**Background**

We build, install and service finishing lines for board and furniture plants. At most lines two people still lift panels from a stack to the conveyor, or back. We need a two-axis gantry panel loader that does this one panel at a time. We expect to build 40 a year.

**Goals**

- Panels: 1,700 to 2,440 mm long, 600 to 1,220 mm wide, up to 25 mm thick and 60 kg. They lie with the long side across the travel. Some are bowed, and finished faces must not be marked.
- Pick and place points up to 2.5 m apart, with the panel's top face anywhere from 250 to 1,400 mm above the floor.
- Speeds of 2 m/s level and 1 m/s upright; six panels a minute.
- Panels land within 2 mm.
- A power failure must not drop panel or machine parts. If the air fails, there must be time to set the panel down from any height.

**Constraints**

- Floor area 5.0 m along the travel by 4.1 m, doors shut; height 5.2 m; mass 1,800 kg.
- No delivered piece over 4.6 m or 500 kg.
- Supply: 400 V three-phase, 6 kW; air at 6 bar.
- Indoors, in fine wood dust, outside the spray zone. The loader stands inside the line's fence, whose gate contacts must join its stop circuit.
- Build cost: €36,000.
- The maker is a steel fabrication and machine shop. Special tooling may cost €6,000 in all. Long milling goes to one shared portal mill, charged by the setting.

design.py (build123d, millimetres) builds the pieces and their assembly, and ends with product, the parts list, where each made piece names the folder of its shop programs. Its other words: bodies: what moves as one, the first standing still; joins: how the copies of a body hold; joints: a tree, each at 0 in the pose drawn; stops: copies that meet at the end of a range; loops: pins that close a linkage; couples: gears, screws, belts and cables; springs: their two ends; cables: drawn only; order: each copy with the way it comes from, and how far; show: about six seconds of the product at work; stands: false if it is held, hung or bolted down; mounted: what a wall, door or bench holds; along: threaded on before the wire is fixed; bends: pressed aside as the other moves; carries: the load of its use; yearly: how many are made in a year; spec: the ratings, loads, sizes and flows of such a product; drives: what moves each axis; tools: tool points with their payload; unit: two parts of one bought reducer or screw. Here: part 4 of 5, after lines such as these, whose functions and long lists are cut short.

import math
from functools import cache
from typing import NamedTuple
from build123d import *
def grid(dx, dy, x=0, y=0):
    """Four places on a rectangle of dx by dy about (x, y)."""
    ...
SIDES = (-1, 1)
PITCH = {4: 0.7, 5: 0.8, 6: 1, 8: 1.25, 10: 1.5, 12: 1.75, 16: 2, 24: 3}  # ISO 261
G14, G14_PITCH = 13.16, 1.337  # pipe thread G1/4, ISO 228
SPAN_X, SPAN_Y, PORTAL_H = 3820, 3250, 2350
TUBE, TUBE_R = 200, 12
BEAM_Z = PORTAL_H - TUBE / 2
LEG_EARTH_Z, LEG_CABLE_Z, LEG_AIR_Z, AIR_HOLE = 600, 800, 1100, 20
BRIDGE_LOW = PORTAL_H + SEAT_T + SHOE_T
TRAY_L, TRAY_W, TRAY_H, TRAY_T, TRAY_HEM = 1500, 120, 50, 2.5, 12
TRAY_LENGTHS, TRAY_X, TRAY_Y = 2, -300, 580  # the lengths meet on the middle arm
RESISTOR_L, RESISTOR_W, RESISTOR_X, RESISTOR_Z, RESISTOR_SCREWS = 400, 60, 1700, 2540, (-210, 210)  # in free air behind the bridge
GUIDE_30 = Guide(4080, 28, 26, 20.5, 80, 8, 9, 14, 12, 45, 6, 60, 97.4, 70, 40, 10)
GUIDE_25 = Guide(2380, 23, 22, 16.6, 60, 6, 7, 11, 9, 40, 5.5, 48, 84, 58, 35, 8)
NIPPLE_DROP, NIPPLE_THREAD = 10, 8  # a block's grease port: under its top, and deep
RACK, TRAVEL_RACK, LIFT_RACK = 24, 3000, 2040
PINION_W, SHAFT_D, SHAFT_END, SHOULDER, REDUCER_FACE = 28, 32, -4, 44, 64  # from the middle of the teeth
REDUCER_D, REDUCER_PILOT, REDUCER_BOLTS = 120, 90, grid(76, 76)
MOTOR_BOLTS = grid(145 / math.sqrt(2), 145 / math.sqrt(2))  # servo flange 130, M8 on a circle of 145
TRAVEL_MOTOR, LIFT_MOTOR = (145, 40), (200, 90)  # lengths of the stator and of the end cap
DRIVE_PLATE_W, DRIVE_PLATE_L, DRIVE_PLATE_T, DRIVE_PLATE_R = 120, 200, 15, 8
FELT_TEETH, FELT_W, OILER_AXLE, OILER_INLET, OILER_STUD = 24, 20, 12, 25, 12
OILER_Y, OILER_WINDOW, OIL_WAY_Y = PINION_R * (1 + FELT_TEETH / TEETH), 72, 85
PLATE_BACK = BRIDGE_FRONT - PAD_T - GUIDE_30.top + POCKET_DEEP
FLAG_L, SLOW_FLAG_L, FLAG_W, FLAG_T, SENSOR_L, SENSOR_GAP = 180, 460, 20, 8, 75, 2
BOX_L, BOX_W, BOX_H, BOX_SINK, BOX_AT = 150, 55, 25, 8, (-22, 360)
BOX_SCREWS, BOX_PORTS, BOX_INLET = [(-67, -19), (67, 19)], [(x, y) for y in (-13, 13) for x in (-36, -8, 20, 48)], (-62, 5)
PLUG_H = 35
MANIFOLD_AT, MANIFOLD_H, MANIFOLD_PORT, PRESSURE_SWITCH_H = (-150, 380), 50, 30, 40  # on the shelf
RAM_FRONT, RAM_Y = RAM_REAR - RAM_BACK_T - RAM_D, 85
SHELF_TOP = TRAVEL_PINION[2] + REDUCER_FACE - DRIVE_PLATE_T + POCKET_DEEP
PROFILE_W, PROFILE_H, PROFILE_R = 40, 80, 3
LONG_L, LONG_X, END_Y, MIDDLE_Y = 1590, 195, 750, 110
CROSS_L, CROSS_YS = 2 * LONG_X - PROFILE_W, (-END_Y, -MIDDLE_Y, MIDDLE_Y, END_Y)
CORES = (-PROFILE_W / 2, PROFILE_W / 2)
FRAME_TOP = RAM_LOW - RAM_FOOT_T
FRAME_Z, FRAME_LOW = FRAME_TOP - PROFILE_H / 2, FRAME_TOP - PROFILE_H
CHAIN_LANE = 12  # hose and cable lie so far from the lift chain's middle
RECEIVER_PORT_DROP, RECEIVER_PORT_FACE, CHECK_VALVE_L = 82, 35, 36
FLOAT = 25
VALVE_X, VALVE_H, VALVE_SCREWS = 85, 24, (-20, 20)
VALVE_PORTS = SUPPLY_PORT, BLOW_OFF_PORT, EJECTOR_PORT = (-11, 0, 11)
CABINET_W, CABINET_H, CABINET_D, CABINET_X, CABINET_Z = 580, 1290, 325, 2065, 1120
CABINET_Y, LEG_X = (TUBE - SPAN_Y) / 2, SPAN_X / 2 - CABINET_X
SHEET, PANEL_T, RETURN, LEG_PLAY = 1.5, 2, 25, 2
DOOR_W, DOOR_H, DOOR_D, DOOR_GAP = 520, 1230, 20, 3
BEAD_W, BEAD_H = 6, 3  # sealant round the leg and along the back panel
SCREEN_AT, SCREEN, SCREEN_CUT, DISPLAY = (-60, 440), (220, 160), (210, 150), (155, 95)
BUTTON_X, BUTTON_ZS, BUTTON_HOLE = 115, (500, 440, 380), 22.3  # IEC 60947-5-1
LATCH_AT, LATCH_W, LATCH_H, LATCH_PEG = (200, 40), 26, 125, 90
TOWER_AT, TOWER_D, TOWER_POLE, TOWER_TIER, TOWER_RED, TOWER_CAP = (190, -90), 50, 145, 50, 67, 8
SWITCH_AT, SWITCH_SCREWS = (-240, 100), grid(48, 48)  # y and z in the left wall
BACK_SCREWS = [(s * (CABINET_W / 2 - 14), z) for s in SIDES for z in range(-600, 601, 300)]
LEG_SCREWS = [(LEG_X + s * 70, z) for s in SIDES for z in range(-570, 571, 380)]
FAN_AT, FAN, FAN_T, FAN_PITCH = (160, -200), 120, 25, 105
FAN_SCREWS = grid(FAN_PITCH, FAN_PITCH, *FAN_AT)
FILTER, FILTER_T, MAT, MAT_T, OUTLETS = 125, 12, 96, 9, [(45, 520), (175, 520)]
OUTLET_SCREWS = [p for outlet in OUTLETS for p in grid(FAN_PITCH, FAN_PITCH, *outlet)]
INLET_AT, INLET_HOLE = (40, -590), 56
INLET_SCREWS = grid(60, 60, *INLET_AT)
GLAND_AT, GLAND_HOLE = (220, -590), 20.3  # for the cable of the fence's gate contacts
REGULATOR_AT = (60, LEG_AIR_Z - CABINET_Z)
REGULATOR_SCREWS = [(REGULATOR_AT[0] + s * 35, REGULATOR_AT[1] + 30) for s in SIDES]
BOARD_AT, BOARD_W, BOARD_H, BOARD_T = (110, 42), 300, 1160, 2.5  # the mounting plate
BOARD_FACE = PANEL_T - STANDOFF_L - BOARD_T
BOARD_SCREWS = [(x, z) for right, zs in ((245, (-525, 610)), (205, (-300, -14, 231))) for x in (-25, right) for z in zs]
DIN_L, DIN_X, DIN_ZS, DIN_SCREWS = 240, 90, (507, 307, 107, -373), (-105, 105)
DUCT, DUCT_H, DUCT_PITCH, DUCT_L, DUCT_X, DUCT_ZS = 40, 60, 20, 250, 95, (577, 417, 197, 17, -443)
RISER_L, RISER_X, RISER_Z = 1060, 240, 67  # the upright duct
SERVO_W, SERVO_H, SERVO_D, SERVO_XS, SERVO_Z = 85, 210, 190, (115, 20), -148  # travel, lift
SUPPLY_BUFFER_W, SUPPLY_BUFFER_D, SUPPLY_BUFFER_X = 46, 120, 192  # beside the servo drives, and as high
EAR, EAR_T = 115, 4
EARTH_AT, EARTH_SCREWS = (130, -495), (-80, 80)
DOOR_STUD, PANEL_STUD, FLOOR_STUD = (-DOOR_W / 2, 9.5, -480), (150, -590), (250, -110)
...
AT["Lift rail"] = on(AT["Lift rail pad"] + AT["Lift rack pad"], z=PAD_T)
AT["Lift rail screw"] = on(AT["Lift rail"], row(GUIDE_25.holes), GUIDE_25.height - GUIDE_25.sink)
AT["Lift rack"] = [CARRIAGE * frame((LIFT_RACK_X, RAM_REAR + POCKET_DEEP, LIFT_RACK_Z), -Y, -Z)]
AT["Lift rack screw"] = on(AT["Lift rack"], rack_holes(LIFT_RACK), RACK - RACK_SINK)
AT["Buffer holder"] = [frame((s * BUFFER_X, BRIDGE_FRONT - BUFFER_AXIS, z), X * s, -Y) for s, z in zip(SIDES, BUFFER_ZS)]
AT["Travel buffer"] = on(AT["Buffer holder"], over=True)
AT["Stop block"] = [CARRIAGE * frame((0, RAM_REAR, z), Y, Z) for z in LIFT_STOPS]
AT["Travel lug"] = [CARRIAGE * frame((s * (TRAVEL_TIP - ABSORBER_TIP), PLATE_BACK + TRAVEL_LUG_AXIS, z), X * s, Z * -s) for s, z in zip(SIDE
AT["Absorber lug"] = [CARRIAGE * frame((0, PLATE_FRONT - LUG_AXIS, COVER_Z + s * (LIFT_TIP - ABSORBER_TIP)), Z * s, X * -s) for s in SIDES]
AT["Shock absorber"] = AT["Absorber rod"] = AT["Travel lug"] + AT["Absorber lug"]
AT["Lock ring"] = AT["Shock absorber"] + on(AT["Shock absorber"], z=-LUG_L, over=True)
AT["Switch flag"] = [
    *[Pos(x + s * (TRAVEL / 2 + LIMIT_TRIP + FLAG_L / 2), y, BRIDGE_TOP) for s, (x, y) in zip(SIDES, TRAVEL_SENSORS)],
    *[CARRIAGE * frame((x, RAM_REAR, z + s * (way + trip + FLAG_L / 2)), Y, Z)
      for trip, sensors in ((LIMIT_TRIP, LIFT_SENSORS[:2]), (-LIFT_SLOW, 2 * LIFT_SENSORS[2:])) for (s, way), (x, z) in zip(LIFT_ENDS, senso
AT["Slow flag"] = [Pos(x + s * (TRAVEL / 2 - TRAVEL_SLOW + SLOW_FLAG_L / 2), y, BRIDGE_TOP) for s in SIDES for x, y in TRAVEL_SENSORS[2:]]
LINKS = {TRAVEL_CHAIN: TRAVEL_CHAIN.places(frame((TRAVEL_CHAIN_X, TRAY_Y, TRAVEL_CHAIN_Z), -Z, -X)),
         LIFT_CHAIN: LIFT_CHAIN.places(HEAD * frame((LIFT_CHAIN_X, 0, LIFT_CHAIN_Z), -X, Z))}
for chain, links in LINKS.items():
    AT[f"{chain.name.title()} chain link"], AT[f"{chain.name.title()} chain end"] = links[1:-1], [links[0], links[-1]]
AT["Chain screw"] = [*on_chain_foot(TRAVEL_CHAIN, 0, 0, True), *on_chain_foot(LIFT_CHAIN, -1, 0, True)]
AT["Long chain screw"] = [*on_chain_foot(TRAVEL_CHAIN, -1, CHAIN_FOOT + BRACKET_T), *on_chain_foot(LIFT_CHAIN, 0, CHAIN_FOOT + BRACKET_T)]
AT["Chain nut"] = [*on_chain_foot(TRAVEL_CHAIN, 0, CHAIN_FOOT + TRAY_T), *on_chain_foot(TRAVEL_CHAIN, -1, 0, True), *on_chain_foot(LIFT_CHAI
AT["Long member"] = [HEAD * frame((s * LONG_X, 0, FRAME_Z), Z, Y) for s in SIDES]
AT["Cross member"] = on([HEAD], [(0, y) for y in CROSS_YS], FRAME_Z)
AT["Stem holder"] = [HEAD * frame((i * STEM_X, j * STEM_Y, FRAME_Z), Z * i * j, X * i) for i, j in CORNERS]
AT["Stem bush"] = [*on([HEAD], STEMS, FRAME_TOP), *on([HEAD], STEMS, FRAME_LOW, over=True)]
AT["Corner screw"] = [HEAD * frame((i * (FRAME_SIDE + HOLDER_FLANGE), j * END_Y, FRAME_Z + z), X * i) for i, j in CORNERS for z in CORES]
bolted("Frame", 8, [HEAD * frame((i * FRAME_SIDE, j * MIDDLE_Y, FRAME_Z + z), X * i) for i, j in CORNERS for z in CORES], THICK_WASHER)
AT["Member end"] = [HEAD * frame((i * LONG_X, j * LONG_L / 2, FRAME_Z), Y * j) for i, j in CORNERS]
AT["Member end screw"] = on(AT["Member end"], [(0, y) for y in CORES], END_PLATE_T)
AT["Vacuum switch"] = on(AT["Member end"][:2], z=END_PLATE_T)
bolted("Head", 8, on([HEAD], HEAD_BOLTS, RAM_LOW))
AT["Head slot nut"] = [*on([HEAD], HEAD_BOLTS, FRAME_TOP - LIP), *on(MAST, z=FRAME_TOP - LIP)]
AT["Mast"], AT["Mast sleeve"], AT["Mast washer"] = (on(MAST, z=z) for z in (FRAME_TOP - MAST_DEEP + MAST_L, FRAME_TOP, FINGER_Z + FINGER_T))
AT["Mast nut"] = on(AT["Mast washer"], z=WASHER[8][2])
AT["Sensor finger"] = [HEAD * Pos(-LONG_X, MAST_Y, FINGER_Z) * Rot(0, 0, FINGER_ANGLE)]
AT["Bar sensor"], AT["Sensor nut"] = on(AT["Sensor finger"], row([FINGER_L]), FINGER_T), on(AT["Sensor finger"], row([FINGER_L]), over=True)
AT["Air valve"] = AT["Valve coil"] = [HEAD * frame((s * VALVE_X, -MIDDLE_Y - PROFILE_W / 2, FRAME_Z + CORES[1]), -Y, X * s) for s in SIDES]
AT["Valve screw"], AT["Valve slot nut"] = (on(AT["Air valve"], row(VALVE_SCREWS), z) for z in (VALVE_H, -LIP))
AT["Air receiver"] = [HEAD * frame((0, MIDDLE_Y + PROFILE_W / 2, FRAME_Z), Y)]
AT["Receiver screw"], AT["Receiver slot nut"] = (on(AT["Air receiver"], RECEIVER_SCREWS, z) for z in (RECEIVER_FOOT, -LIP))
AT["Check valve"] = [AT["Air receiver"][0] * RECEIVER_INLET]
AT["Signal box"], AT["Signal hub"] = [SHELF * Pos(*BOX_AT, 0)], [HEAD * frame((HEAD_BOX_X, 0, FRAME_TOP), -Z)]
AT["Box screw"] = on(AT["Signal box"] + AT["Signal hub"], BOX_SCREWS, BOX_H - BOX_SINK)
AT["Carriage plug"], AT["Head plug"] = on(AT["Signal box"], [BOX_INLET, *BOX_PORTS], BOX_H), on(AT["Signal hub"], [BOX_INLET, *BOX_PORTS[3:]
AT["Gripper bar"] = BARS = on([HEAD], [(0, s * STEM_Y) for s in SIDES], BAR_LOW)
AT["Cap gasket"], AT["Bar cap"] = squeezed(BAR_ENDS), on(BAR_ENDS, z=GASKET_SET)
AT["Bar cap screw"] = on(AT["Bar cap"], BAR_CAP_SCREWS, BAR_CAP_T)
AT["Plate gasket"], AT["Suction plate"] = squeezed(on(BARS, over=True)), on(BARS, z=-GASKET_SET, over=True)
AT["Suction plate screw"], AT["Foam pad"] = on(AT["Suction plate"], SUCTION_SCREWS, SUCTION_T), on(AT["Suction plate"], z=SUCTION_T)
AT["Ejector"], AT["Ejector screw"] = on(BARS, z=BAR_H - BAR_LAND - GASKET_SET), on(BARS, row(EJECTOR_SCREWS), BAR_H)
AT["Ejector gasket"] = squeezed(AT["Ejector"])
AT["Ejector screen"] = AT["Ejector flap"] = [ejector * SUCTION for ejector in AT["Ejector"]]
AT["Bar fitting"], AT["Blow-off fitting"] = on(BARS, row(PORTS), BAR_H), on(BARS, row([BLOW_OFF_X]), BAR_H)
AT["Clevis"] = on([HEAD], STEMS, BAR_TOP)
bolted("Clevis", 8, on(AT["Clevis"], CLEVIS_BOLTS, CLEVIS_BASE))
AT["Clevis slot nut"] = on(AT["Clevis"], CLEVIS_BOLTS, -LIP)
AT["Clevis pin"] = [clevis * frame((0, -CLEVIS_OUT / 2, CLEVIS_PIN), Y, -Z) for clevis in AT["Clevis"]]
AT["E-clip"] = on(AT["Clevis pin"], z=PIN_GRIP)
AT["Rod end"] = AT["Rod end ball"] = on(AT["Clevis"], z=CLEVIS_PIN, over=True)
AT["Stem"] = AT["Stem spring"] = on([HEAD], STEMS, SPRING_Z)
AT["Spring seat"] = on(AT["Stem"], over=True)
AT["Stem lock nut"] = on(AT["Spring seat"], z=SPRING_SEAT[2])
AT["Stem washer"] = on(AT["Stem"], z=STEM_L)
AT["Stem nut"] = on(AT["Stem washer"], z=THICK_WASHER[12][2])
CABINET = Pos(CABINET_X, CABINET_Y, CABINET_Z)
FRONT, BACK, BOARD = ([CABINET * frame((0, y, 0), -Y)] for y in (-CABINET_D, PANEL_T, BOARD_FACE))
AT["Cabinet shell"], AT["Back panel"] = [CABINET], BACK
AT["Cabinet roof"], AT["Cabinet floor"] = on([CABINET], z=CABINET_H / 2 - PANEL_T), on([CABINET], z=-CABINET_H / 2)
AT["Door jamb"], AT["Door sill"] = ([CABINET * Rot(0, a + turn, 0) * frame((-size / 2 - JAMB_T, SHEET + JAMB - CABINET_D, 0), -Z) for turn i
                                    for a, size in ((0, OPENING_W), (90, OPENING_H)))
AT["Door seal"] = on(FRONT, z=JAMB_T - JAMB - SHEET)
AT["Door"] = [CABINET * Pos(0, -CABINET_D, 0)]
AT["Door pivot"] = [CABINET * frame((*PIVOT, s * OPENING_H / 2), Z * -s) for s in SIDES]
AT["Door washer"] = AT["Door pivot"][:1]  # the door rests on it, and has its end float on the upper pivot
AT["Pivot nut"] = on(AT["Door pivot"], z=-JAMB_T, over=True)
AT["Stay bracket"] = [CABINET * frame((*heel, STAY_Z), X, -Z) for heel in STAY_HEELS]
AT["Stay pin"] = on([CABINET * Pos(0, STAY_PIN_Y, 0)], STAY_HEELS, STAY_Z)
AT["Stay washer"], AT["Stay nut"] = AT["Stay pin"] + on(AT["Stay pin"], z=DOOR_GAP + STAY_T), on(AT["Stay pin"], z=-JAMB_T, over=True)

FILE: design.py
AT["Door stay"] = [AT["Stay pin"][0] * frame((0, 0, DOOR_GAP), Z, stay_span(0))]
AT["Touch panel"] = AT["Touch glass"] = AT["Touch clamp"] = on(FRONT, [SCREEN_AT])
BUTTONS = on(FRONT, [(BUTTON_X, z) for z in BUTTON_ZS])
AT["Button barrel"] = AT["Button contacts"] = BUTTONS[:2]
AT["Reset button"], AT["Start button"] = BUTTONS[:1], BUTTONS[1:2]
AT["Stop barrel"] = AT["Stop button"] = AT["Stop contacts"] = BUTTONS[2:]
AT["Latch body"] = AT["Latch handle"] = AT["Latch cam"] = on(FRONT, [LATCH_AT])
AT["Tower base"] = on(AT["Cabinet roof"], [TOWER_AT], PANEL_T)
AT["Green lamp"], AT["Amber lamp"], AT["Red lamp"] = (on(AT["Tower base"], z=TOWER_POLE + k * TOWER_TIER) for k in range(3))
AT["Tower cap"] = on(AT["Red lamp"], z=TOWER_RED)
AT["Ring nut"] = [*on(BUTTONS + AT["Latch body"], z=-SHEET), *on(AT["Tower base"], z=-PANEL_T)]
AT["Main switch"] = AT["Main switch knob"] = [CABINET * frame((-CABINET_W / 2, *SWITCH_AT), -X)]
AT["Main switch screw"] = on(AT["Main switch"], SWITCH_SCREWS, 4)
AT["Fan"], AT["Fan screw"] = on(AT["Cabinet floor"], [FAN_AT], PANEL_T), on(AT["Cabinet floor"], FAN_SCREWS, -FILTER_T, over=True)
AT["Filter grille"] = AT["Filter mat"] = [*on(AT["Cabinet floor"], [FAN_AT], over=True), *on(BACK, OUTLETS, over=True)]
AT["Filter clinch nut"], AT["Filter screw"] = on(BACK, OUTLET_SCREWS, PANEL_T), on(BACK, OUTLET_SCREWS, -FILTER_T, over=True)
AT["Leg seal"] = [*on([CABINET], z=CABINET_H / 2), *on([CABINET], z=-CABINET_H / 2 - BEAD_H)]
AT["Mains inlet"], AT["Air regulator"] = on(BACK, [INLET_AT], over=True), on(BACK, [REGULATOR_AT], over=True)
AT["Fence gland"], AT["Fence gland nut"] = on(BACK, [GLAND_AT], over=True), on(BACK, [GLAND_AT], PANEL_T)
AT["Hose grommet"] = [FEET[2] * frame((0, TUBE / 2, LEG_AIR_Z), Y)]
AT["Shell clinch nut"], AT["Back screw"] = on(BACK, BACK_SCREWS, PANEL_T + SHEET), on(BACK, BACK_SCREWS, over=True)
AT["Panel clinch nut"], AT["Inlet screw"] = on(BACK, INLET_SCREWS + REGULATOR_SCREWS, PANEL_T), on(BACK, INLET_SCREWS + REGULATOR_SCREWS, -4, over=True)
AT["Leg screw"] = on(BACK, LEG_SCREWS, over=True)
AT["Standoff"], AT["Mounting plate"], AT["Mounting screw"] = on(BACK, BOARD_SCREWS), on(BOARD, z=-BOARD_T), on(BOARD, BOARD_SCREWS)
AT["DIN rail"] = on(BOARD, [(DIN_X, z) for z in DIN_ZS])
AT["Duct"] = AT["Duct lid"] = on(BOARD, [(DUCT_X, z) for z in DUCT_ZS])
AT["Riser duct"] = AT["Riser lid"] = [BOARD[0] * frame((RISER_X, RISER_Z, 0), Z, Y)]
for name, gear in SWITCHGEAR.items():
    AT[name] = on(BOARD, row(gear.xs, DIN_ZS[gear.row]))
AT["Servo drive"], AT["Earth bar"] = on(BOARD, row(SERVO_XS, SERVO_Z)), on(BOARD, [EARTH_AT])
AT["Supply buffer"] = on(BOARD, [(SUPPLY_BUFFER_X, SERVO_Z)])
AT["Board screw"], AT["Unit screw"] = [*on(BOARD, DIN_HOLES, 1), *on(BOARD, DUCT_HOLES, 2)], on(BOARD, UNIT_HOLES, EAR_T)
AT["Board clinch nut"] = on(BOARD, DIN_HOLES + DUCT_HOLES + UNIT_HOLES, -BOARD_T, over=True)
AT["Earth stud"] = [*on(BACK, [PANEL_STUD]), AT["Door"][0] * frame(DOOR_STUD, X), *on(AT["Cabinet floor"], [FLOOR_STUD])]
AT["Earth lug"] = [*[stud * Pos(0, 0, t) for stud, t in zip(AT["Earth stud"], (PANEL_T, SHEET, PANEL_T))], FEET[2] * frame((TUBE / 2, 0, LEG_EARTH_Z), X, -Y)]
AT["Earth nut"], AT["Earth screw"] = on(AT["Earth lug"][:3], z=1), on(AT["Earth lug"][3:], z=1)


def each(*names):
    """All copies of the pieces."""
    return [f"{name}-{k + 1}" for name in names for k in range(len(AT[name]))]


def some(name, *numbers):
    return [f"{name}-{k}" for k in numbers]


def half(k, *names):
    """The first (0) or second (1) half of the copies of each piece."""
    return [copy for name in names for n, copy in enumerate(each(name)) if 2 * n // len(AT[name]) == k]


def place_of(copy):
    name, number = copy.rsplit("-", 1)
    return AT[name][int(number) - 1]


def xyz(vector):
    return [round(c, 4) + 0.0 for c in Vector(vector)]


def spot(where, x=0, y=0, z=0):
    """A point given in a copy's or a place's own coordinates."""
    return ((place_of(where) if isinstance(where, str) else where) * Pos(x, y, z)).position


def chain_copies(chain):
    first, last = each(f"{chain.name.title()} chain end")
    return [first, *each(f"{chain.name.title()} chain link"), last]


# Cables and hoses

BEND, DOOR_LOOP = 3.55, 120  # radius in diameters; depth of the slack at the door


def run(body, d, *corners):
    """Points and directions along straights between the corners, with round bends."""
    ways = [(b - a).normalized() for a, b in zip(corners, corners[1:])]
    points = [(corners[0], ways[0])]
    for corner, a, b in zip(corners[1:], ways, ways[1:]):
        turn = math.radians(a.get_angle(b))
        if turn > 0.01:
            reach = max(BEND * d * math.tan(turn / 2), d)
            crown = corner + (b - a).normalized() * reach * math.tan(turn / 4)
            points += [(corner - a * reach, a), (crown, (a + b).normalized()), (corner + b * reach, b)]
    return [[body, xyz(p), xyz(way)] for p, way in [*points, (corners[-1], ways[-1])]]


def via(where, *points):
    return [spot(where, *p) for p in points]


def through_chain(chain, lane):
    return [[chain.body(k), xyz(spot(link, chain.pitch / 2, lane)), xyz(link.x_axis.direction)] for k, link in enumerate(LINKS[chain])]


def cable(d, *runs, finish="black rubber"):
    return {"d": d, "finish": finish, "through": [point for part in runs for point in part]}


def lead(body, d, *corners, finish="black rubber"):
    return cable(d, run(body, d, *corners), finish=finish)


def through_portal(name, start):
    """The corners from the cabinet up the leg, along the side beam and out of it."""
    across, up = BUNDLE[name]
    x, y, z = SPAN_X / 2 + up, across - SPAN_Y / 2, BEAM_Z - across
    return [*start, *via(Pos(), (x, y, start[-1].Z), (x, y, z), (x, TRAY_Y + up, z), (SPAN_X / 2 - 170 - across, TRAY_Y + up, z))]


def under_drive(name, drive):
    across, up = BUNDLE[name]
    return via(CABINET, *[(SERVO_XS[drive], across - TUBE / 2, z) for z in (SERVO_Z - SERVO_H / 2, LEG_CABLE_Z + up - CABINET_Z)])


def trunk(name, start, end, *more):
    """From the cabinet through the portal, along the tray, and through the travel's chain to the carriage."""
    lane, d = LANES[name]
    y, floor = TRAY_Y + lane, BRIDGE_LOW + TRAY_T + d / 2 + 0.5
    way = via(Pos(), (SPAN_X / 2 - 360, y, floor), (TRAVEL_CHAIN_X + 250, y, floor), (TRAVEL_CHAIN_X + 80, y, TRAVEL_CHAIN_Z), (TRAVEL_CHAIN_X + 30, y, TRAVEL_CHAIN_Z))
    out = spot(LINKS[TRAVEL_CHAIN][-1], 0.8 * TRAVEL_CHAIN.pitch, lane)
    return cable(d, run("frame", d, *through_portal(name, start), *way), through_chain(TRAVEL_CHAIN, lane), run("carriage", d, out, Vector(end[0].X, out.Y, out.Z), *end), *more)


def motor_cable(name, drive, plug, *way):
    _, _, rise, reach, _ = POWER_PLUG if "power" in name else ENCODER_PLUG
    return trunk(name, under_drive(name, drive), [*via(CARRIAGE, *way), *via(plug, (reach + 60, 0, rise), (reach - 8, 0, rise))])


def into(plug, rise):
    """The last two corners of a lead that ends in a signal plug."""
    return via(plug, (0, 0, PLUG_H + rise), (0, 0, PLUG_H - 4))

def switch_lead(k, plug, rise):
    """From a proximity switch to the carriage's signal box."""
    tail, last = via(f"Proximity switch-{k}", (0, 0, SENSOR_L - 4), (0, 0, SENSOR_L + 26)), into(f"Carriage plug-{plug}", rise)
    return lead("carriage", 4, *tail, Vector(tail[1].X, max(tail[1].Y, PLATE_BACK + 85), last[0].Z), *last)


def to_oiler(k, z):
    """The last corners of an oil line: through the drive plate and into the side of the felt gear's axle."""
    return via(DRIVES[k], (0, OIL_WAY_Y, z), (0, OIL_WAY_Y, OILER_INLET), (0, OILER_Y + 2, OILER_INLET))


def bar_hose(bar, fitting, *corners):
    """From the head's frame down into a fitting, with slack for the bar's float."""
    return cable(8, run("ram", 8, *corners), run(bar, 8, *via(fitting, (0, 0, 30), (0, 0, 2.5))), finish="clear")


def terminal(name, x, side):
    """A terminal on top (1) or underneath (-1) of a unit in the cabinet: its x and z, and the z of the duct that it faces."""
    z, height = (DIN_ZS[SWITCHGEAR[name].row], SWITCHGEAR[name].height) if name in SWITCHGEAR else (SERVO_Z, SERVO_H)
    edge = z + side * height / 2
    return x, edge, min(DUCT_ZS, key=lambda duct: abs(duct - edge))


def ducted(a, b, height):
    (x0, z0, duct0), (x1, z1, duct1) = a, b
    way = [(x0, duct0), (RISER_X, duct0), (RISER_X, duct1), (x1, duct1)] if duct0 != duct1 else [(x0, duct0), (x1, duct1)] if x0 != x1 else []
    return via(BOARD[0], *level([(x0, z0), *way, (x1, z1)], height))


def door_lead(d, start, x, z, end, finish="grey rubber"):
    """From the door into the cabinet, with a loop that hangs beside the hinge."""
    return cable(d, run("door", d, *start, *via(CABINET, (-110, -255, z), (x, -255, z), (x, -255, z - 25))),
                 run("frame", d, *via(CABINET, (x, -235, z - DOOR_LOOP), (x, -215, z - DOOR_LOOP), (x, -215, z - 40), (-20, -215, z - 40)), *end), finish=finish)


def front_of(copy, x, y=0):
    depth = SWITCHGEAR[copy.rsplit("-", 1)[0]].depth
    return via(copy, (x, y, depth + 40), (x, y, depth))


WIRES = [  # from, to, height in the ducts, diameter
    (("Main breaker", 10, -1), ("Mains filter", 30, 1), 12, 5), (("Mains filter", 30, -1), ("Contactor", 70, -1), 12, 5),
    (("Contactor", 90, 1), ("Contactor", 130, 1), 18, 5), (("Contactor", 130, -1), ("Drive breaker", 70, 1), 18, 5),
    (("Contactor", 150, -1), ("Drive breaker", 130, 1), 24, 5), (("Drive breaker", 70, -1), ("Servo drive", 30, 1), 30, 5),
    (("Drive breaker", 130, -1), ("Servo drive", 110, 1), 36, 5), (("Main breaker", 30, -1), ("Control breaker", 170, -1), 18, 4),
    (("Control breaker", 190, 1), ("Power supply", -10, 1), 42, 4), (("Power supply", 10, -1), ("PLC", 50, -1), 18, 4),
    (("Power supply", -10, -1), ("Terminal row", 10, -1), 9, 4), (("PLC", 110, -1), ("Terminal row", 50, -1), 27, 4),
    (("PLC", 150, 1), ("Safety relay", 190, 1), 24, 4), (("Safety relay", 170, -1), ("Contactor", 70, 1), 36, 4),
    (("Safety relay", 190, -1), ("Contactor", 150, 1), 42, 4), (("Safety relay", 190, -1), ("Brake relay", 190, 1), 21, 4),
    (("Brake relay", 190, -1), ("Servo drive", -10, 1), 42, 4), (("PLC", 70, -1), ("Servo drive", 130, 1), 53, 4),
    (("Servo drive", 90, 1), ("Servo drive", 30, 1), 53, 4), (("Servo drive", 110, 1), ("Servo drive", 10, 1), 48, 5),
    (("Safety relay", 170, -1), ("Servo drive", 150, 1), 48, 4), (("Safety relay", 190, -1), ("Servo drive", 50, 1), 15, 4),
    (("Supply buffer", 210, -1), ("Terminal row", 150, -1), 18, 4),
]
UNDER, LOWER, LEAD_Z = FRAME_LOW - 5, FRAME_LOW - 14, FRAME_LOW - 3  # hoses and leads lie under the head's members
VALVE_Y, LEAD_RISE = -MIDDLE_Y - PROFILE_W / 2 - 14, FRAME_TOP - BOX_H - PLUG_H - LEAD_Z
PALE = "light grey plastic"

CABLES = [
    motor_cable("travel power", 0, "Power plug-1", (-35, 550, 2780), (-400, 500, 2780), (-555, 436, 2900)),
    motor_cable("travel encoder", 0, "Encoder plug-1", (-35, 561, 2765), (-400, 515, 2765), (-610, 430, 2900)),
    motor_cable("lift power", 1, "Power plug-2", (-15, 573, 2730)),
    motor_cable("lift encoder", 1, "Encoder plug-2", (15, 585, 2730)),
    trunk("bus", via(CABINET, (150, BOARD_FACE - SWITCHGEAR["Terminal row"].depth, DIN_ZS[3]), (150, -150, DIN_ZS[3]), (150, -150, -306), (75, -106, -306)),
          [spot(CARRIAGE, -15, 595, 2860), *into("Carriage plug-1", 100)]),
    trunk("air", [spot("Air regulator-1", 14, 0, 70), *via(CABINET, (LEG_X, PANEL_T + 70, REGULATOR_AT[1]), (LEG_X, -24, REGULATOR_AT[1]))],
          [spot(CARRIAGE, -40, 608, SHELF_TOP + MANIFOLD_PORT), *via("Air manifold-1", (0, 150, MANIFOLD_PORT), (0, 8, MANIFOLD_PORT))]),
    cable(HEAD_HOSE, run("carriage", HEAD_HOSE, *via("Air manifold-1", (0, -8, MANIFOLD_PORT), (0, -60, MANIFOLD_PORT)),
                         *via(CARRIAGE, (-165, 270, 2830), *[(LIFT_CHAIN_X, RAM_Y + CHAIN_LANE, z) for z in (2830, 2970)])), through_chain(LIFT_CHAIN, CHAIN_LANE),
          run("ram", HEAD_HOSE, *via(HEAD, *[(DROP_X, CHAIN_LANE, z) for z in (1350, FRAME_Z - RECEIVER_PORT_DROP)]), spot("Check valve-1", z=CHECK_VALVE_L - 18))),
    cable(HEAD_CABLE, run("carriage", HEAD_CABLE, *into("Carriage plug-2", 50)[::-1], *via(CARRIAGE, (-190, 235, 2812), *[(LIFT_CHAIN_X, RAM_Y - CHAIN_LANE, z) for z in (2812, 2970)])),
          through_chain(LIFT_CHAIN, -CHAIN_LANE), run("ram", HEAD_CABLE, *via(HEAD, *[(DROP_X, -CHAIN_LANE, z) for z in (1350, LEAD_Z)]), *into("Head plug-1", LEAD_RISE))),
    *[switch_lead(k + 1, plug, rise) for k, (plug, rise) in enumerate(((7, 45), (6, 30), (8, 35), (3, 25), (4, 20), (5, 20)))],
    lead("carriage", 4, *via("Pressure switch-1", (0, 0, PRESSURE_SWITCH_H - 4), (0, 0, 70)), *into("Carriage plug-9", 60)),
    lead("carriage", 4, *via("Lubricator-1", (0, 12, 94), (0, 12, 144)), *to_oiler(0, 196), finish="clear"),
    lead("carriage", 4, *via("Lubricator-1", (0, -12, 94), (0, -12, 131)), *to_oiler(1, 120), finish="clear"),
    # The head's air
    *[lead("ram", 8, spot("Air receiver-1", *outlet, RECEIVER_PORT_FACE + 15), *via(valve, *[(SUPPLY_PORT, -s * y, 14) for y in (CORES[1] + RECEIVER_PORT_DROP, 7.5)]), finish="clear")
      for s, outlet, valve in zip(SIDES, RECEIVER_OUTLETS, each("Air valve"))],
    bar_hose("front bar", "Bar fitting-2", spot("Air valve-2", EJECTOR_PORT, -7.5, 14),
             *via(HEAD, (VALVE_X + EJECTOR_PORT, VALVE_Y, UNDER), (LONG_X, -200, UNDER), (LONG_X, -570, UNDER), (250, -630, UNDER - 10))),
    bar_hose("rear bar", "Bar fitting-4", spot("Air valve-1", EJECTOR_PORT, 7.5, 14),
             *via(HEAD, *[(-VALVE_X - EJECTOR_PORT, y, LOWER) for y in (VALVE_Y, 120)], (LONG_X, 120, UNDER), (LONG_X, 570, UNDER), (250, 630, UNDER - 10))),
    bar_hose("front bar", "Blow-off fitting-1", spot("Air valve-2", BLOW_OFF_PORT, -7.5, 14), *via(HEAD, (VALVE_X, VALVE_Y, LOWER), (LONG_X, -230, LOWER), (LONG_X, -630, LOWER))),
    bar_hose("rear bar", "Blow-off fitting-2", spot("Air valve-1", BLOW_OFF_PORT, 7.5, 14),
             *via(HEAD, (-VALVE_X, VALVE_Y, LOWER), (-VALVE_X, MIDDLE_Y, LOWER), (LONG_X, MIDDLE_Y, LOWER), (LONG_X, 630, LOWER))),
    bar_hose("front bar", "Bar fitting-1", *via("Vacuum switch-1", (-6, -7, 15), (-6, -25, 15))),
    bar_hose("rear bar", "Bar fitting-3", *via("Vacuum switch-2", (-6, -7, 15), (-6, -49, 15)), *via(HEAD, (150, -END_Y, UNDER), (-LONG_X - 10, -END_Y, UNDER), (-LONG_X - 10, 610, UNDER))),
    # The head's leads
    lead("ram", 4, *via("Valve coil-1", (50, 10, 14), (50, 63, 14)), *into("Head plug-3", LEAD_RISE), finish=PALE),
    lead("ram", 4, *via("Valve coil-2", (50, -10, 14), (50, -63, 14)), *into("Head plug-6", LEAD_RISE), finish=PALE),
    lead("ram", 4, *via("Vacuum switch-1", (6, -7, 15), (6, -53, 15)), *via(HEAD, (-191, -720, LEAD_Z - 10), (-191, -660, LEAD_Z), (-191, -200, LEAD_Z), (-20, -180, LEAD_Z)),
         *into("Head plug-4", LEAD_RISE), finish=PALE),
    lead("ram", 4, *via("Vacuum switch-2", (6, -7, 15), (6, -43, 15)), *via(HEAD, (185, -660, LEAD_Z), (185, -260, LEAD_Z), (165, -220, LEAD_Z), (165, -180, LEAD_Z + 8), (165, -145, LEAD_Z),
                                                                            (165, -60, LEAD_Z)), *into("Head plug-2", LEAD_RISE), finish=PALE),
    lead("ram", 4, *via("Bar sensor-1", (0, 0, 4), (-26, 0, 4)), *via("Bar sensor-1", (-26, 32, 4), (10, 22, -30)),
         *via(HEAD, (-170, -688, LEAD_Z), (-183, -640, LEAD_Z), (-183, -210, LEAD_Z), (0, -190, LEAD_Z)), *into("Head plug-5", LEAD_RISE), finish=PALE),
    # The cabinet
    lead("frame", RESISTOR_CABLE, *through_portal("resistor", under_drive("resistor", 1)), *via("Braking resistor-1", (-140, -270, 60), (0, -270, 30), (0, -RESISTOR_L / 2, 30))),
    lead("frame", 10, spot("Mains inlet-1", 0, 0, -20), *via(CABINET, *[(x, SWITCH_AT[0], INLET_AT[1]) for x in (INLET_AT[0], -254)]), spot("Main switch-1", 0, 23, -36)),
    lead("frame", 10, spot("Main switch-1", 0, -23, -36), *via(CABINET, (-254, SWITCH_AT[0], 590), (10, SWITCH_AT[0], 590)), *via("Main breaker-1", (0, 30.4, 130), (0, 30.4, 61))),
    *[lead("frame", d, *ducted(terminal(*a), terminal(*b), height), finish="black rubber" if d > 4 else "blue plastic") for a, b, height, d in WIRES],
    door_lead(5, via("Touch panel-1", (0, -50, -26), (0, -50, -70)), -191, 390, front_of("PLC-1", -40)),
    door_lead(5, via("Button contacts-1", (5, 13, -45), (5, 13, -70)), -205, 515, front_of("PLC-1", 20)),
    door_lead(5, via("Button contacts-2", (5, 13, -45), (5, 13, -70)), -198, 453, front_of("PLC-1", -10)),
    door_lead(5, via("Stop contacts-1", (5, -13, -45), (5, -13, -70)), -184, 365, front_of("Safety relay-1", 0, -15)),
    lead("frame", 5, *via("Tower base-1", (0, 0, 0), (0, 0, -30)), spot(CABINET, 150, -146, 560), *front_of("PLC-1", 50), finish="grey rubber"),
    lead("frame", 4, *via("Fan-1", (40, FAN / 2, 12), (40, 140, 12)), *via(BOARD[0], (170, -500, 30), (170, -398, 30)), finish="blue plastic"),
    lead("frame", 4, *via("Mains inlet-1", (18, 0, -26), (18, 0, -45)), *via("Earth bar-1", (-40, -35, 14), (-40, 0, 14)), finish="green plastic"),
    lead("frame", 4, *via("Earth lug-1", (0, 13, 3.5), (0, 37, 3.5)), *via("Earth bar-1", (20, -58, 14), (20, 0, 14)), finish="green plastic"),
    lead("frame", 4, *via("Earth lug-3", (0, 13, 3.5), (0, 50, 3.5)), *via("Earth bar-1", (60, -65, 14), (60, 0, 14)), finish="green plastic"),
    lead("frame", 4, *via("Earth lug-4", (0, 13, 3.5), (0, 45, 3.5)), *via("Earth bar-1", (-60, -30, 14), (-60, 0, 14)), finish="green plastic"),
    lead("frame", 4, spot("Earth bar-1", 0, 0, 14), spot(BOARD[0], EARTH_AT[0], -398, 14), finish="green plastic"),
    door_lead(4, via("Earth lug-2", (0, 13, 3.5), (0, 45, 3.5), (0, 45, 180), (60, 45, 180)), -205, -435, [spot(CABINET, 110, -80, -545), *via("Earth bar-1", (-20, -50, 14), (-20, 0, 14))], "green plastic"),
]


# Order of assembly


def put(copies, way=None, travel=100):
    step = {"put": [copies] if isinstance(copies, str) else copies}
    return step if way is None else {**step, "from": xyz(way), "travel": travel}


def lead_in(copies, *moves):
    return {**put(copies), "path": [xyz(move) for move in moves]}


def fit(*batches, way=Z, travel=100):
    """Each batch in turn, every copy from the way that is given in its own coordinates; a piece's name stands for all its copies."""
    steps = []
    for batch in batches:
        ways = {}
        for copy in each(batch) if isinstance(batch, str) else batch:
            ways.setdefault(tuple(xyz(spot(copy, *way) - spot(copy))), []).append(copy)
        steps += [put(copies, direction, travel) for direction, copies in ways.items()]
    return steps


def group(name, *steps):
    return {"group": name, "steps": list(steps)}


LEGS = ["Leg-1", "Leg-2", "Cabinet leg-1", "Leg-3"]
PORTALS, AXES, BAR_BODIES = ("left portal", "right portal"), ("Travel", "Lift"), ("front bar", "rear bar")
BRIDGE_FLAGS, RAM_FLAGS = each("Switch flag")[:2] + each("Slow flag"), each("Switch flag")[2:]


def portal_steps(k):
    return group(PORTALS[k], put(half(k, "Side beam")), *fit(half(k, "Beam cap")), put(half(k, "Bridge seat"), Z), put(half(k, "Leg head"), -Z), put(LEGS[2 * k:2 * k + 2], -Z),
                 *fit(some("Knee", 2 * k + 1, 2 * k + 2, 5 + k), way=-Z, travel=300), put(half(k, "Foot plate"), -Z), *fit(half(k, "Foot gusset"), way=X, travel=150))


def drive_steps(k):
    """Builds a drive on its plate."""
    axis, mine = AXES[k], lambda *names: [half(k, name) for name in names]
    out, back = -DRIVES[k].z_axis.direction, MOTORS[k].z_axis.direction
    return [put(half(k, "Oiler", "Oiler felt"), out), put(each(f"{axis} reducer", f"{axis} reducer shaft", f"{axis} reducer hub"), -out, 450),
            *fit(*mine("Reducer screw", "Pinion key")), put(half(k, "Pinion"), out), *fit(*mine("Pinion washer", "Pinion screw")),
            put(each(f"{axis} motor", f"{axis} rotor"), back, 300), *fit(*mine("Motor screw", "Power plug", "Encoder plug"), travel=320)]


def bar_steps(k):
    mine = lambda *names: [half(k, name) for name in names]
    nuts = half(k, "Clevis slot nut")
    return group(BAR_BODIES[k], put(half(k, "Gripper bar")), put(nuts[:2], -X, 320), put(nuts[2:], X, 320), put(half(k, "Ejector gasket"), -Z),
                 put(half(k, "Ejector", "Ejector screen", "Ejector flap"), -Z),
                 *fit(*mine("Ejector screw", "Bar fitting", "Blow-off fitting", "Cap gasket", "Bar cap", "Bar cap screw", "Plate gasket", "Suction plate", "Foam pad", "Suction plate screw",
                            "Clevis", "Clevis washer", "Clevis screw")),
                 *[put(f"@stem {n}", Z) for n in (2 * k + 1, 2 * k + 2)], put(half(k, "Clevis pin"), -Y), put(half(k, "E-clip"), Z, 300), put(half(k, "Stem spring"), Z, 200))


def stem_steps(n):
    return group(f"stem {n}", put(f"Stem-{n}"), put(f"Spring seat-{n}", -Z), put(f"Stem lock nut-{n}", -Z), put([f"Rod end-{n}", f"Rod end ball-{n}"], -Z))


def slid_in(nuts):
    """Slot nuts go into a cross member from its right end, the farthest first."""
    return [put(nut, X, CROSS_L + 20) for nut in sorted(nuts, key=lambda copy: spot(copy).X)]


ORDER = [
    # Weldments
    *[portal_steps(k) for k in (0, 1)],
    group("bridge", put("Bridge tube-1"), *fit("Bridge end", *[[pad] for pad in each("Rail pad", "Rack pad")], BRIDGE_FLAGS), *fit("Buffer holder", way=X),
          put(each("Bridge shoe", "Tray arm"), -Z), *[put(tray, Z, 300) for tray in each("Chain tray")]),
    group("carriage frame", put("Carriage plate-1"), *fit("Travel lug", "Absorber lug", way=Y), put("Shelf-1", Y), put([*each("Shelf rib"), "Jack block-1"], Z, 300),
          put("Jack block-2", -Y), put("Guard front-1", Y, 250)),
    group("ram frame", put("Ram back-1"), put("Ram channel-1", -Y), put("Ram foot-1", -Z),
          *fit("Ram cap", "Chain pad", "Lift rail pad", "Lift rack pad", RAM_FLAGS, "Stop block"), put(each("Chain guide"), -X), *fit("Ram gusset", way=X)),
    group("cover", put("Cover-1"), put("Cover lid-1", -Z), put("Cover lid-2", Z)),
    group("floor", put("Cabinet floor-1"), put("Earth stud-3", -Z)),
    group("cabinet body", put("Cabinet shell-1"), *fit("Shell clinch nut", travel=30), put(each("Door jamb"), Y, 100), put("Door sill-1", Z), put("Door sill-2", -Z),
          put("Stay bracket-2", Y, 350), put("Cabinet roof-1", Z), put("@floor", -Z)),
    # Drives, ram and carriage
    group("travel drive", put("Drive plate-1"), *drive_steps(0)),
    group("ram", put("@ram frame"), *fit("Foot grommet", "Lift rail", "Lift rail screw"), put("Lift rack-1", X), *fit("Lift rack screw", travel=200),
          put(some("Lift block", 1, 3), Z, 1700), put(some("Lift block", 2, 4), Z, 1200), *fit(half(1, "Grease nipple"))),
    group("carriage", put("@carriage frame"), *fit(*[[f"Shock absorber-{n}", f"Absorber rod-{n}"] for n in range(1, 5)], "Lock ring", "Cover peg"),
          put("Drive plate-2", -Y), *fit(half(1, "Drive washer"), half(1, "Drive screw"), ["Jack nut-2"], ["Jack screw-2"], travel=150),
          *drive_steps(1), lead_in("@ram", X * -5, Y * -400), *fit("Lift block washer", "Lift block screw", "Plate grommet", half(1, "Proximity switch"), half(1, "Switch nut"), travel=450),
          put("Pinion hood-1", X, 300), put("Chain post-1", Z),
          *fit("Hood screw", half(1, "Bracket screw"), "Lock screw nut", "Lock screw", "Signal box", half(0, "Box screw"), "Carriage plug", "Lubricator", "Air manifold", "Pressure switch", travel=300)),
    # Head
    *[stem_steps(n) for n in range(1, 5)],
    *[bar_steps(k) for k in (0, 1)],
    group("head", put(each("Cross member")), *slid_in(each("Valve slot nut", "Receiver slot nut") + each("Head slot nut")[:-1]), put("Long member-1", -X), put("Long member-2", X),
          put("Head slot nut-9", -Y), *fit("Stem holder", way=X),
          *fit("Stem bush", "Corner screw", "Frame washer", "Frame screw", "Member end", "Member end screw", "Vacuum switch"),
          *[put(half(k, "Air valve", "Valve coil"), Z) for k in (0, 1)], *fit("Valve screw", "Air receiver", "Receiver screw", "Check valve"),
          *fit("Mast", "Mast sleeve", "Sensor finger", "Mast washer", "Mast nut", "Bar sensor", "Sensor nut", travel=160),
          *[put(f"@{bar}", -Z, 200) for bar in BAR_BODIES], *fit("Stem washer", "Stem nut")),
    # Cabinet
    group("door", put("Door-1"), put("Stay bracket-1", Y), put("Earth stud-2", -X), *fit(["Earth lug-2"], ["Earth nut-2"]), put(each("Touch panel", "Touch glass"), -Y), put("Touch clamp-1", Y),
          put(["Button barrel-1", "Reset button-1"], -Y), put(["Button barrel-2", "Start button-1"], -Y), put(each("Stop barrel", "Stop button"), -Y),
          put(each("Latch body", "Latch handle"), -Y), put(some("Ring nut", 1, 2, 3, 4), Y), put(each("Button contacts", "Stop contacts"), Y)),
    group("cabinet", put("@cabinet body"), *fit("Door seal"), put("Main switch-1", X),
          *fit("Main switch knob", "Main switch screw", "Fan", ["Filter grille-1", "Filter mat-1"], "Fan screw", ["Earth lug-3"], ["Earth nut-3"]),
          put(each("Tower base", "Green lamp", "Amber lamp", "Red lamp", "Tower cap"), Z), put("Ring nut-5", -Z), put("@door", -Y), put(each("Door washer"), -Y),
          *[lead_in(f"Door pivot-{k}", Z * s * 45, X * 60, Y * 400) for k, s in ((1, 1), (2, -1))],
          *[lead_in(f"Pivot nut-{k}", Z * s * 8, Y * 400) for k, s in ((1, -1), (2, 1))], put("Latch cam-1", Y, 350),
          *[lead_in(copies, Z * 25, Y * 400) for copies in (half(0, "Stay washer"), each("Door stay"), half(1, "Stay washer"), each("Stay pin"))],
          *[lead_in(nut, Z * -7, X * -45, Z * 7, Y * 400) for nut in each("Stay nut")]),
    group("board", put("Mounting plate-1"), *fit("Board clinch nut")),
    group("switchboard", put("Back panel-1"), *fit("Panel clinch nut", "Filter clinch nut"), put([*each("Standoff"), "Earth stud-1"], Y),
          *fit(["Earth lug-1"], ["Earth nut-1"], "Mains inlet", "Air regulator", "Inlet screw", "Fence gland", "Fence gland nut", travel=250),
          *fit(*[[f"Filter grille-{n}", f"Filter mat-{n}"] for n in (2, 3)], "Filter screw"), put("@board", -Y),
          *fit("Mounting screw", each("DIN rail", "Duct", "Servo drive", "Supply buffer", "Earth bar"), "Riser duct", "Board screw", "Unit screw", each(*SWITCHGEAR), "Duct lid", "Riser lid", travel=250)),
    # On site; the portals are shifted to suit the bridge, and their anchors are drilled through the foot plates last
    *[put(f"@{portal}", Z) for portal in PORTALS], *fit("Levelling screw", "Cable grommet", "Cable entry", ["Earth lug-4"], "Earth screw"), *fit("Beam grommet", travel=250), put("@bridge", Z),
    *fit("Dowel", "Bridge washer", "Bridge screw", "Shoe washer", "Shoe screw", travel=330), *fit("Travel rail", "Travel rail screw", "Travel rack", "Travel rack screw", "Travel buffer", "Braking resistor", "Resistor screw"),
    put(some("Travel block", 1, 2), -X, 1700), put(some("Travel block", 3, 4), X, 2200), *fit(half(0, "Grease nipple")),
    put("@carriage", -Y, 600), *fit("Travel block washer", "Travel block screw", "Chain arm", *[half(0, name) for name in ("Bracket screw", "Proximity switch", "Switch nut")]),
    lead_in("@travel drive", Y * 5, Z * 400), *fit(half(0, "Drive washer"), half(0, "Drive screw"), ["Jack nut-1"], ["Jack screw-1"], travel=350),
    put("Pinion guard-1", Y, 250), *fit("Guard screw", travel=350), *fit("Signal hub", half(1, "Box screw"), "Head plug"), put("@head", -Z, 200), *fit("Head washer", "Head screw"),
    put("Travel chain end-1", Z), put("Travel chain end-2", Y, 200), put(each("Lift chain end"), -Y, 200), *fit("Chain screw", "Long chain screw", "Chain nut", travel=30),
    *[{"put": [link], "in_place": "opened"} for link in each("Travel chain link", "Lift chain link")],  # each chain comes whole, and is sprung onto its ends
    put("@cabinet", -Y, 400), put("@switchboard", Y, 300), *fit("Leg screw", "Back screw", "Hose grommet", "Beam plug", "Left bridge plug", "Right bridge plug"),
    {"put": each("Leg seal"), "in_place": "poured"}, lead_in("@cover", Z * 7, Y * -350), *fit("Cover screw"),
]


# Joins, bodies and motion


def joined(how, copies, bases):
    """Shares the copies evenly among the bases."""
    return [[copy, bases[k * len(bases) // len(copies)], how] for k, copy in enumerate(copies)]


WELDS = [
    (each("Foot plate"), LEGS), (each("Foot gusset"), LEGS), (each("Foot gusset"), each("Foot plate")), (each("Leg head"), LEGS),
    (each("Knee"), LEGS + each("Side beam")), (each("Knee"), each("Leg head", "Bridge seat")),
    *[(each(name), each("Side beam")) for name in ("Leg head", "Beam cap", "Bridge seat")],
    (each("Bridge end", "Bridge shoe", "Rail pad", "Rack pad", "Tray arm") + BRIDGE_FLAGS + each("Buffer holder"), each("Bridge tube")),
    (some("Tray arm", 1, 2, 3, 3, 4, 5), each("Chain tray")), (["Chain tray-2"], ["Chain tray-1"]),
    ([*each("Shelf", "Shelf rib", "Travel lug", "Absorber lug"), "Jack block-2"], each("Carriage plate")), ([*each("Shelf rib", "Guard front"), "Jack block-1"], each("Shelf")), (each("Cover lid"), each("Cover")),
    (each("Ram back", "Ram cap", "Ram foot", "Chain pad") + half(0, "Ram gusset"), each("Ram channel")),
    (each("Ram cap", "Ram foot", "Lift rail pad", "Lift rack pad") + RAM_FLAGS + half(1, "Ram gusset") + each("Stop block"), each("Ram back")),
    (each("Ram gusset"), each("Ram foot")), (each("Chain guide"), each("Lift rail pad")),
    (each("Cabinet roof", "Cabinet floor", "Door jamb", "Door sill"), each("Cabinet shell")), (each("Stay bracket"), ["Door-1", "Door sill-2"]),
]
JOINS = [
    *[join for copies, bases in WELDS for join in joined("weld", copies, bases)],
    *joined("press", each("Dowel"), each("Bridge seat")), *joined("press", each("Stem bush"), 2 * each("Stem holder")),
    *joined("press", each("Shell clinch nut"), each("Cabinet shell")), *joined("press", each("Panel clinch nut", "Standoff"), each("Back panel")),
    *joined("press", each("Board clinch nut"), each("Mounting plate")), *joined("press", each("Earth stud"), each("Back panel", "Door", "Cabinet floor")),
    *joined("press", each("Filter clinch nut"), each("Back panel")), *joined("press", each("Ejector screen", "Ejector flap"), 2 * each("Ejector")),
    *joined("glue", each("Foam pad"), each("Suction plate")), *joined("glue", each("Door jamb", "Door sill"), each("Door seal")),
    *joined("snap", each("Beam plug", "Cable grommet", "Cable entry", "Hose grommet"), [*2 * each("Side beam"), *2 * each("Cabinet leg")]),
    *joined("snap", each("Beam grommet", "Plate grommet", "Foot grommet"), ["Side beam-2", "Carriage plate-1", "Ram foot-1"]),
    *joined("glue", each("Leg seal"), each("Cabinet roof", "Cabinet floor")), *joined("glue", 2 * each("Leg seal"), each("Cabinet leg", "Back panel")),
    ["Touch glass-1", "Touch panel-1", "glue"], ["Touch clamp-1", "Touch panel-1", "clamp"],
    *[[*chain_copies(chain)[pin - 1:pin + 1], "linked"] for chain in LINKS for pin in range(1, chain.links) if pin not in chain.hinged],  # pins like the others, which the stroke never turns
    *joined("snap", each("Left bridge plug", "Right bridge plug"), each("Bridge tube")),
    *[[copy, f"DIN rail-{gear.row + 1}", "snap"] for name, gear in SWITCHGEAR.items() for copy in each(name)],
]

BODIES = {
    "frame": ["Bridge tube-1"],
    "carriage": [
        *each("Carriage plate", "Shelf", "Shelf rib", "Pinion guard", "Guard front", "Guard screw", "Travel block", "Travel block washer", "Travel block screw",
              "Lift block", "Lift block washer", "Lift block screw", "Proximity switch", "Switch nut", "Chain arm", "Chain post", "Bracket screw", "Lubricator", "Cover",
              "Cover lid", "Cover screw", "Drive plate", "Reducer screw", "Drive washer", "Drive screw", "Jack block", "Jack nut", "Jack screw", "Oiler", "Cover peg",
              "Travel reducer", "Lift reducer", "Travel motor", "Lift motor", "Motor screw", "Power plug", "Encoder plug", "Carriage plug", "Plate grommet", "Long chain screw",
              "Pinion hood", "Hood screw", "Grease nipple", "Travel lug", "Absorber lug", "Shock absorber", "Absorber rod", "Lock ring", "Lock screw", "Lock screw nut",
              "Signal box", "Air manifold", "Pressure switch"),
        *half(0, "Box screw"), *each("Chain nut")[2:]],
    "ram": [
        *each("Ram channel", "Ram back", "Ram cap", "Ram foot", "Foot grommet", "Ram gusset", "Chain pad", "Lift rail", "Lift rail screw", "Lift rack", "Lift rack screw",
              "Long member", "Cross member", "Stem holder", "Stem bush", "Corner screw", "Frame washer", "Frame screw", "Member end", "Member end screw",
              "Vacuum switch", "Head washer", "Head screw", "Head slot nut", "Mast", "Mast sleeve", "Mast washer", "Mast nut", "Sensor finger", "Bar sensor", "Sensor nut",
              "Air valve", "Valve coil", "Valve screw", "Valve slot nut", "Air receiver", "Receiver screw", "Receiver slot nut", "Check valve", "Signal hub", "Head plug", "Stem spring",
              "Lift rail pad", "Lift rack pad", "Chain guide", "Stop block"),
        *RAM_FLAGS, *half(1, "Box screw"), *each("Chain screw")[2:]],
    **{bar: half(k, "Gripper bar", "Cap gasket", "Bar cap", "Bar cap screw", "Plate gasket", "Suction plate", "Suction plate screw", "Foam pad", "Ejector", "Ejector gasket",
                 "Ejector screen", "Ejector flap", "Ejector screw", "Bar fitting", "Blow-off fitting", "Clevis", "Clevis washer", "Clevis screw", "Clevis slot nut", "Clevis pin",
                 "E-clip", "Rod end", "Rod end ball", "Stem", "Spring seat", "Stem lock nut", "Stem washer", "Stem nut") for k, bar in enumerate(BAR_BODIES)},
    **{f"{axis.lower()} pinion": [f"{axis} reducer shaft-1", *half(k, "Pinion", "Pinion key", "Pinion washer", "Pinion screw")] for k, axis in enumerate(AXES)},
    **{f"{axis.lower()} rotor": each(f"{axis} rotor", f"{axis} reducer hub") for axis in AXES},
    **{f"{axis.lower()} oiler": half(k, "Oiler felt") for k, axis in enumerate(AXES)},
    "door": [
        *each("Door", "Touch panel", "Touch glass", "Touch clamp", "Button barrel", "Button contacts", "Reset button", "Start button", "Stop barrel", "Stop button",
              "Stop contacts", "Latch body"), *each("Ring nut")[:4], "Earth stud-2", "Earth lug-2", "Earth nut-2",
        *half(0, "Stay bracket", "Stay pin", "Stay nut"), *some("Stay washer", 1, 3)],
    "stay": each("Door stay"),
    "latch": each("Latch handle", "Latch cam"),
}
for chain in LINKS:
    for k, link in enumerate(chain_copies(chain)):
        BODIES.setdefault(chain.body(k), []).append(link)


def joint(name, kind, base, moves, at, axis, **more):
    return {"name": name, "type": kind, "on": base, "moves": moves, "at": xyz(at), "axis": xyz(axis), **more}


def chain_pins(chain):
    return [joint(f"{chain.name} pin {pin}", "hinge", chain.body(pin - 1), chain.body(pin), LINKS[chain][pin].position, Y, limp=True,
                  range=[-2 - chain.turn(pin), 3 + 180 / chain.bent - chain.turn(pin)]) for pin in chain.hinged[:-1]]


def stroke(chain, start, end):
    sense, seconds = (1, 0.1) if chain is LIFT_CHAIN else (-1, 0.085)
    way = 1 if end > start else -1
    pins = [pin for pin in chain.hinged[:-1] if pin not in chain.swaying]
    return [{"move": {chain.name: 2 * chain.pitch * k, **{f"{chain.name} pin {pin}": chain.turn(pin, sense * k) - chain.turn(pin) for pin in pins}}, "seconds": seconds, "steady": True}
            for k in range(start + way, end + way, way)]


PAYLOAD, TRAVEL_FORCE, LIFT_FORCE = 60, 950, 2900  # kg; rated N at the racks
TOUCH_DOWN = [{"move": {f"{bar} float": lift for bar in BAR_BODIES}, "seconds": 0.2} for lift in (FLOAT - 5, 0)]


# Pieces

PAINT, STEEL, SHEET_STEEL = "#e4e3e1 paint", "mild steel S235", "steel DC01"


def made(material, finish, *names):
    return {name: {"folder": name.lower().replace(" ", "_"), "material": material, "finish": finish} for name in names}


def standard(size, *names):
    return {name: {"bought": size, "finish": "zinc steel"} for name in names}


def unit(sold_as, parts):
    """The parts of one bought unit: material, finish, grams and threads of each."""
    return {name: {"bought": sold_as, "material": material, "finish": finish, "grams": grams, **({"threads": threads} if threads else {})}
            for name, (material, finish, grams, *threads) in parts.items()}


def thread(male, d, z0, z1, pitch=None, at=Pos()):
    return {"male": male, "d": d, "pitch": pitch or PITCH[d], "from": xyz(spot(at, z=z0)), "to": xyz(spot(at, z=z1))}


def tapped(d, spots, z0, z1, pitch=None, at=Pos()):
    return [thread(False, d, z0, z1, pitch, place) for place in on([at], spots)]


def block_threads(g):
    return tapped(g.screw, grid(g.bolts, g.bolts), g.top, g.top - g.deep) + [thread(False, 6, 0, -NIPPLE_THREAD, at=grease_port(g, s)) for s in SIDES]


def reducer_threads(flange):
    return tapped(8, REDUCER_BOLTS, REDUCER_FACE, REDUCER_FACE + 16) + tapped(8, MOTOR_BOLTS, 0, -16, at=flange)


def socket_threads(motor):
    return [thread(False, plug[0], 0, -10, 1, frame(mouth, Y)) for plug, mouth in zip((POWER_PLUG, ENCODER_PLUG), sockets(*motor))]


BLACK, GREY = "black plastic", "grey plastic"
BARREL, CONTACTS = ("zinc", "chrome", 35, thread(True, 22, 0, -14, 1.5)), ("PA6", BLACK, 30)
SIGNAL_PLUG, SLOT_NUT = ("PA6", BLACK, 18, thread(True, 12, 0, -8, 1)), ("steel", "zinc steel", 12.6)
SIGNAL_BOX, PIPE_STUD = ("PA6", BLACK, 260, *tapped(12, [BOX_INLET, *BOX_PORTS], BOX_H, BOX_H - 10, 1)), thread(True, G14, 0, -7, G14_PITCH)
PIECES = {
    **made(STEEL, PAINT, "Foot plate", "Foot gusset", "Leg", "Cabinet leg", "Leg head", "Knee", "Side beam", "Beam cap", "Bridge seat", "Bridge shoe", "Bridge tube",
           "Bridge end", "Rail pad", "Rack pad", "Tray arm", "Switch flag", "Slow flag", "Stop block", "Carriage plate", "Shelf", "Shelf rib", "Pinion guard", "Guard front",
           "Absorber lug", "Jack block", "Chain arm", "Chain post", "Ram channel", "Ram back", "Lift rail pad", "Lift rack pad", "Chain guide", "Ram cap", "Ram foot", "Ram gusset",
           "Chain pad", "Door jamb", "Door sill", "Stay bracket", "Buffer holder", "Travel lug"),
    **made(STEEL, "blackened steel", "Drive plate"),
    **made("steel C45", "blackened steel", "Pinion washer"),
    **made(SHEET_STEEL, PAINT, "Chain tray", "Pinion hood", "Cover", "Cover lid", "Cabinet shell", "Cabinet roof", "Cabinet floor", "Door", "Back panel"),
    **made("galvanised steel DX51D", "zinc steel", "Mounting plate", "Door stay"),
    **made("aluminium 6063-T6", "aluminium", "Long member", "Cross member", "Gripper bar", "Mast sleeve"),
    **made("aluminium 6061-T6", "aluminium", "Stem holder", "Clevis", "Member end"),
    **made("aluminium 5052-H32", "aluminium", "Bar cap", "Suction plate", "Sensor finger"),
    **made("stainless steel 303", "stainless steel", "Stem", "Clevis pin"),
    **made("spring steel", "#ddd36a paint", "Stem spring"),
    **made("rubber NBR", "black rubber", "Cap gasket", "Plate gasket", "Ejector gasket"),
    **made("foam", "black rubber", "Foam pad", "Door seal"),
    # Guides and drives
    **unit(f"profile rail and carriage 30, standard, {GUIDE_30.length} long, 38.7 kN",
           {"Travel rail": ("steel", "steel", 18200), "Travel block": ("steel", "steel", 880, *block_threads(GUIDE_30))}),
    **unit(f"profile rail and carriage 25, standard, {GUIDE_25.length} long, 26.5 kN",
           {"Lift rail": ("steel", "steel", 6870), "Lift block": ("steel", "steel", 510, *block_threads(GUIDE_25))}),
    **unit(f"helical rack module 2, 24 x 24 x {TRAVEL_RACK}, hardened and ground", {"Travel rack": ("steel", "steel", 12100)}),
    **unit(f"helical rack module 2, 24 x 24 x {LIFT_RACK}, hardened and blackened", {"Lift rack": ("steel", "blackened steel", 8200)}),
    **unit("helical pinion module 2, 30 teeth, bore 32 with keyway, hardened and ground", {"Pinion": ("steel", "steel", 720)}),
    **unit("parallel key DIN6885 A 10 x 8 x 32, steel C45", {"Pinion key": ("steel", "steel", 19)}),
    **unit(f"right-angle planetary reducer 120, ratio {TRAVEL_RATIO}, 150 N m rated, 240 N m peak",
           {"Travel reducer": ("aluminium", "#1f3fa8 paint", 8500, *reducer_threads(ANGLE_FLANGE)),
            "Travel reducer shaft": ("steel", "steel", 2500, thread(False, 10, SHAFT_END, SHAFT_END + 22)), "Travel reducer hub": ("steel", "steel", 800)}),
    **unit(f"planetary reducer 120, ratio {LIFT_RATIO}, 150 N m rated, 240 N m peak",
           {"Lift reducer": ("aluminium", "#1f3fa8 paint", 5000, *reducer_threads(STRAIGHT_FLANGE)),
            "Lift reducer shaft": ("steel", "steel", 2000, thread(False, 10, SHAFT_END, SHAFT_END + 22)), "Lift reducer hub": ("steel", "steel", 500)}),
    **unit("AC servo motor 130, 400 V 2 kW, 6.4 N m, 3000 rpm, with absolute encoder",
           {"Travel motor": ("aluminium", "black paint", 5600, *socket_threads(TRAVEL_MOTOR)), "Travel rotor": ("steel", "steel", 2900)}),
    **unit("AC servo motor 130, 400 V 3 kW, 9.6 N m, 3000 rpm, with absolute encoder and 24 V spring brake of 20 N m",
           {"Lift motor": ("aluminium", "black paint", 9100, *socket_threads(LIFT_MOTOR)), "Lift rotor": ("steel", "steel", 4400)}),
    **unit("angled servo power plug, 6 pins, keyed, 630 V 28 A", {"Power plug": ("zinc", "black paint", 110, thread(True, POWER_PLUG[0], 0, -8, 1))}),
    **unit("angled encoder plug, 9 pins, keyed", {"Encoder plug": ("zinc", "black paint", 45, thread(True, ENCODER_PLUG[0], 0, -8, 1))}),
    **unit(f"felt lubricating gear module 2, {FELT_TEETH} teeth, helical, on a right-angle hollow axle M8",
           {"Oiler": ("steel", "steel", 100, thread(True, 8, REDUCER_FACE - DRIVE_PLATE_T, REDUCER_FACE - DRIVE_PLATE_T + OILER_STUD)), "Oiler felt": ("felt", GREY, 14)}),
    **unit("cone-head lubricating nipple M6 for a guide block", {"Grease nipple": ("steel", "zinc steel", 3.1, thread(True, 6, 0, -5.5))}),
    **unit("spring-driven lubricator 125 ml, two outlets", {"Lubricator": ("PA6", GREY, 320, thread(True, 8, 0, -12))}),
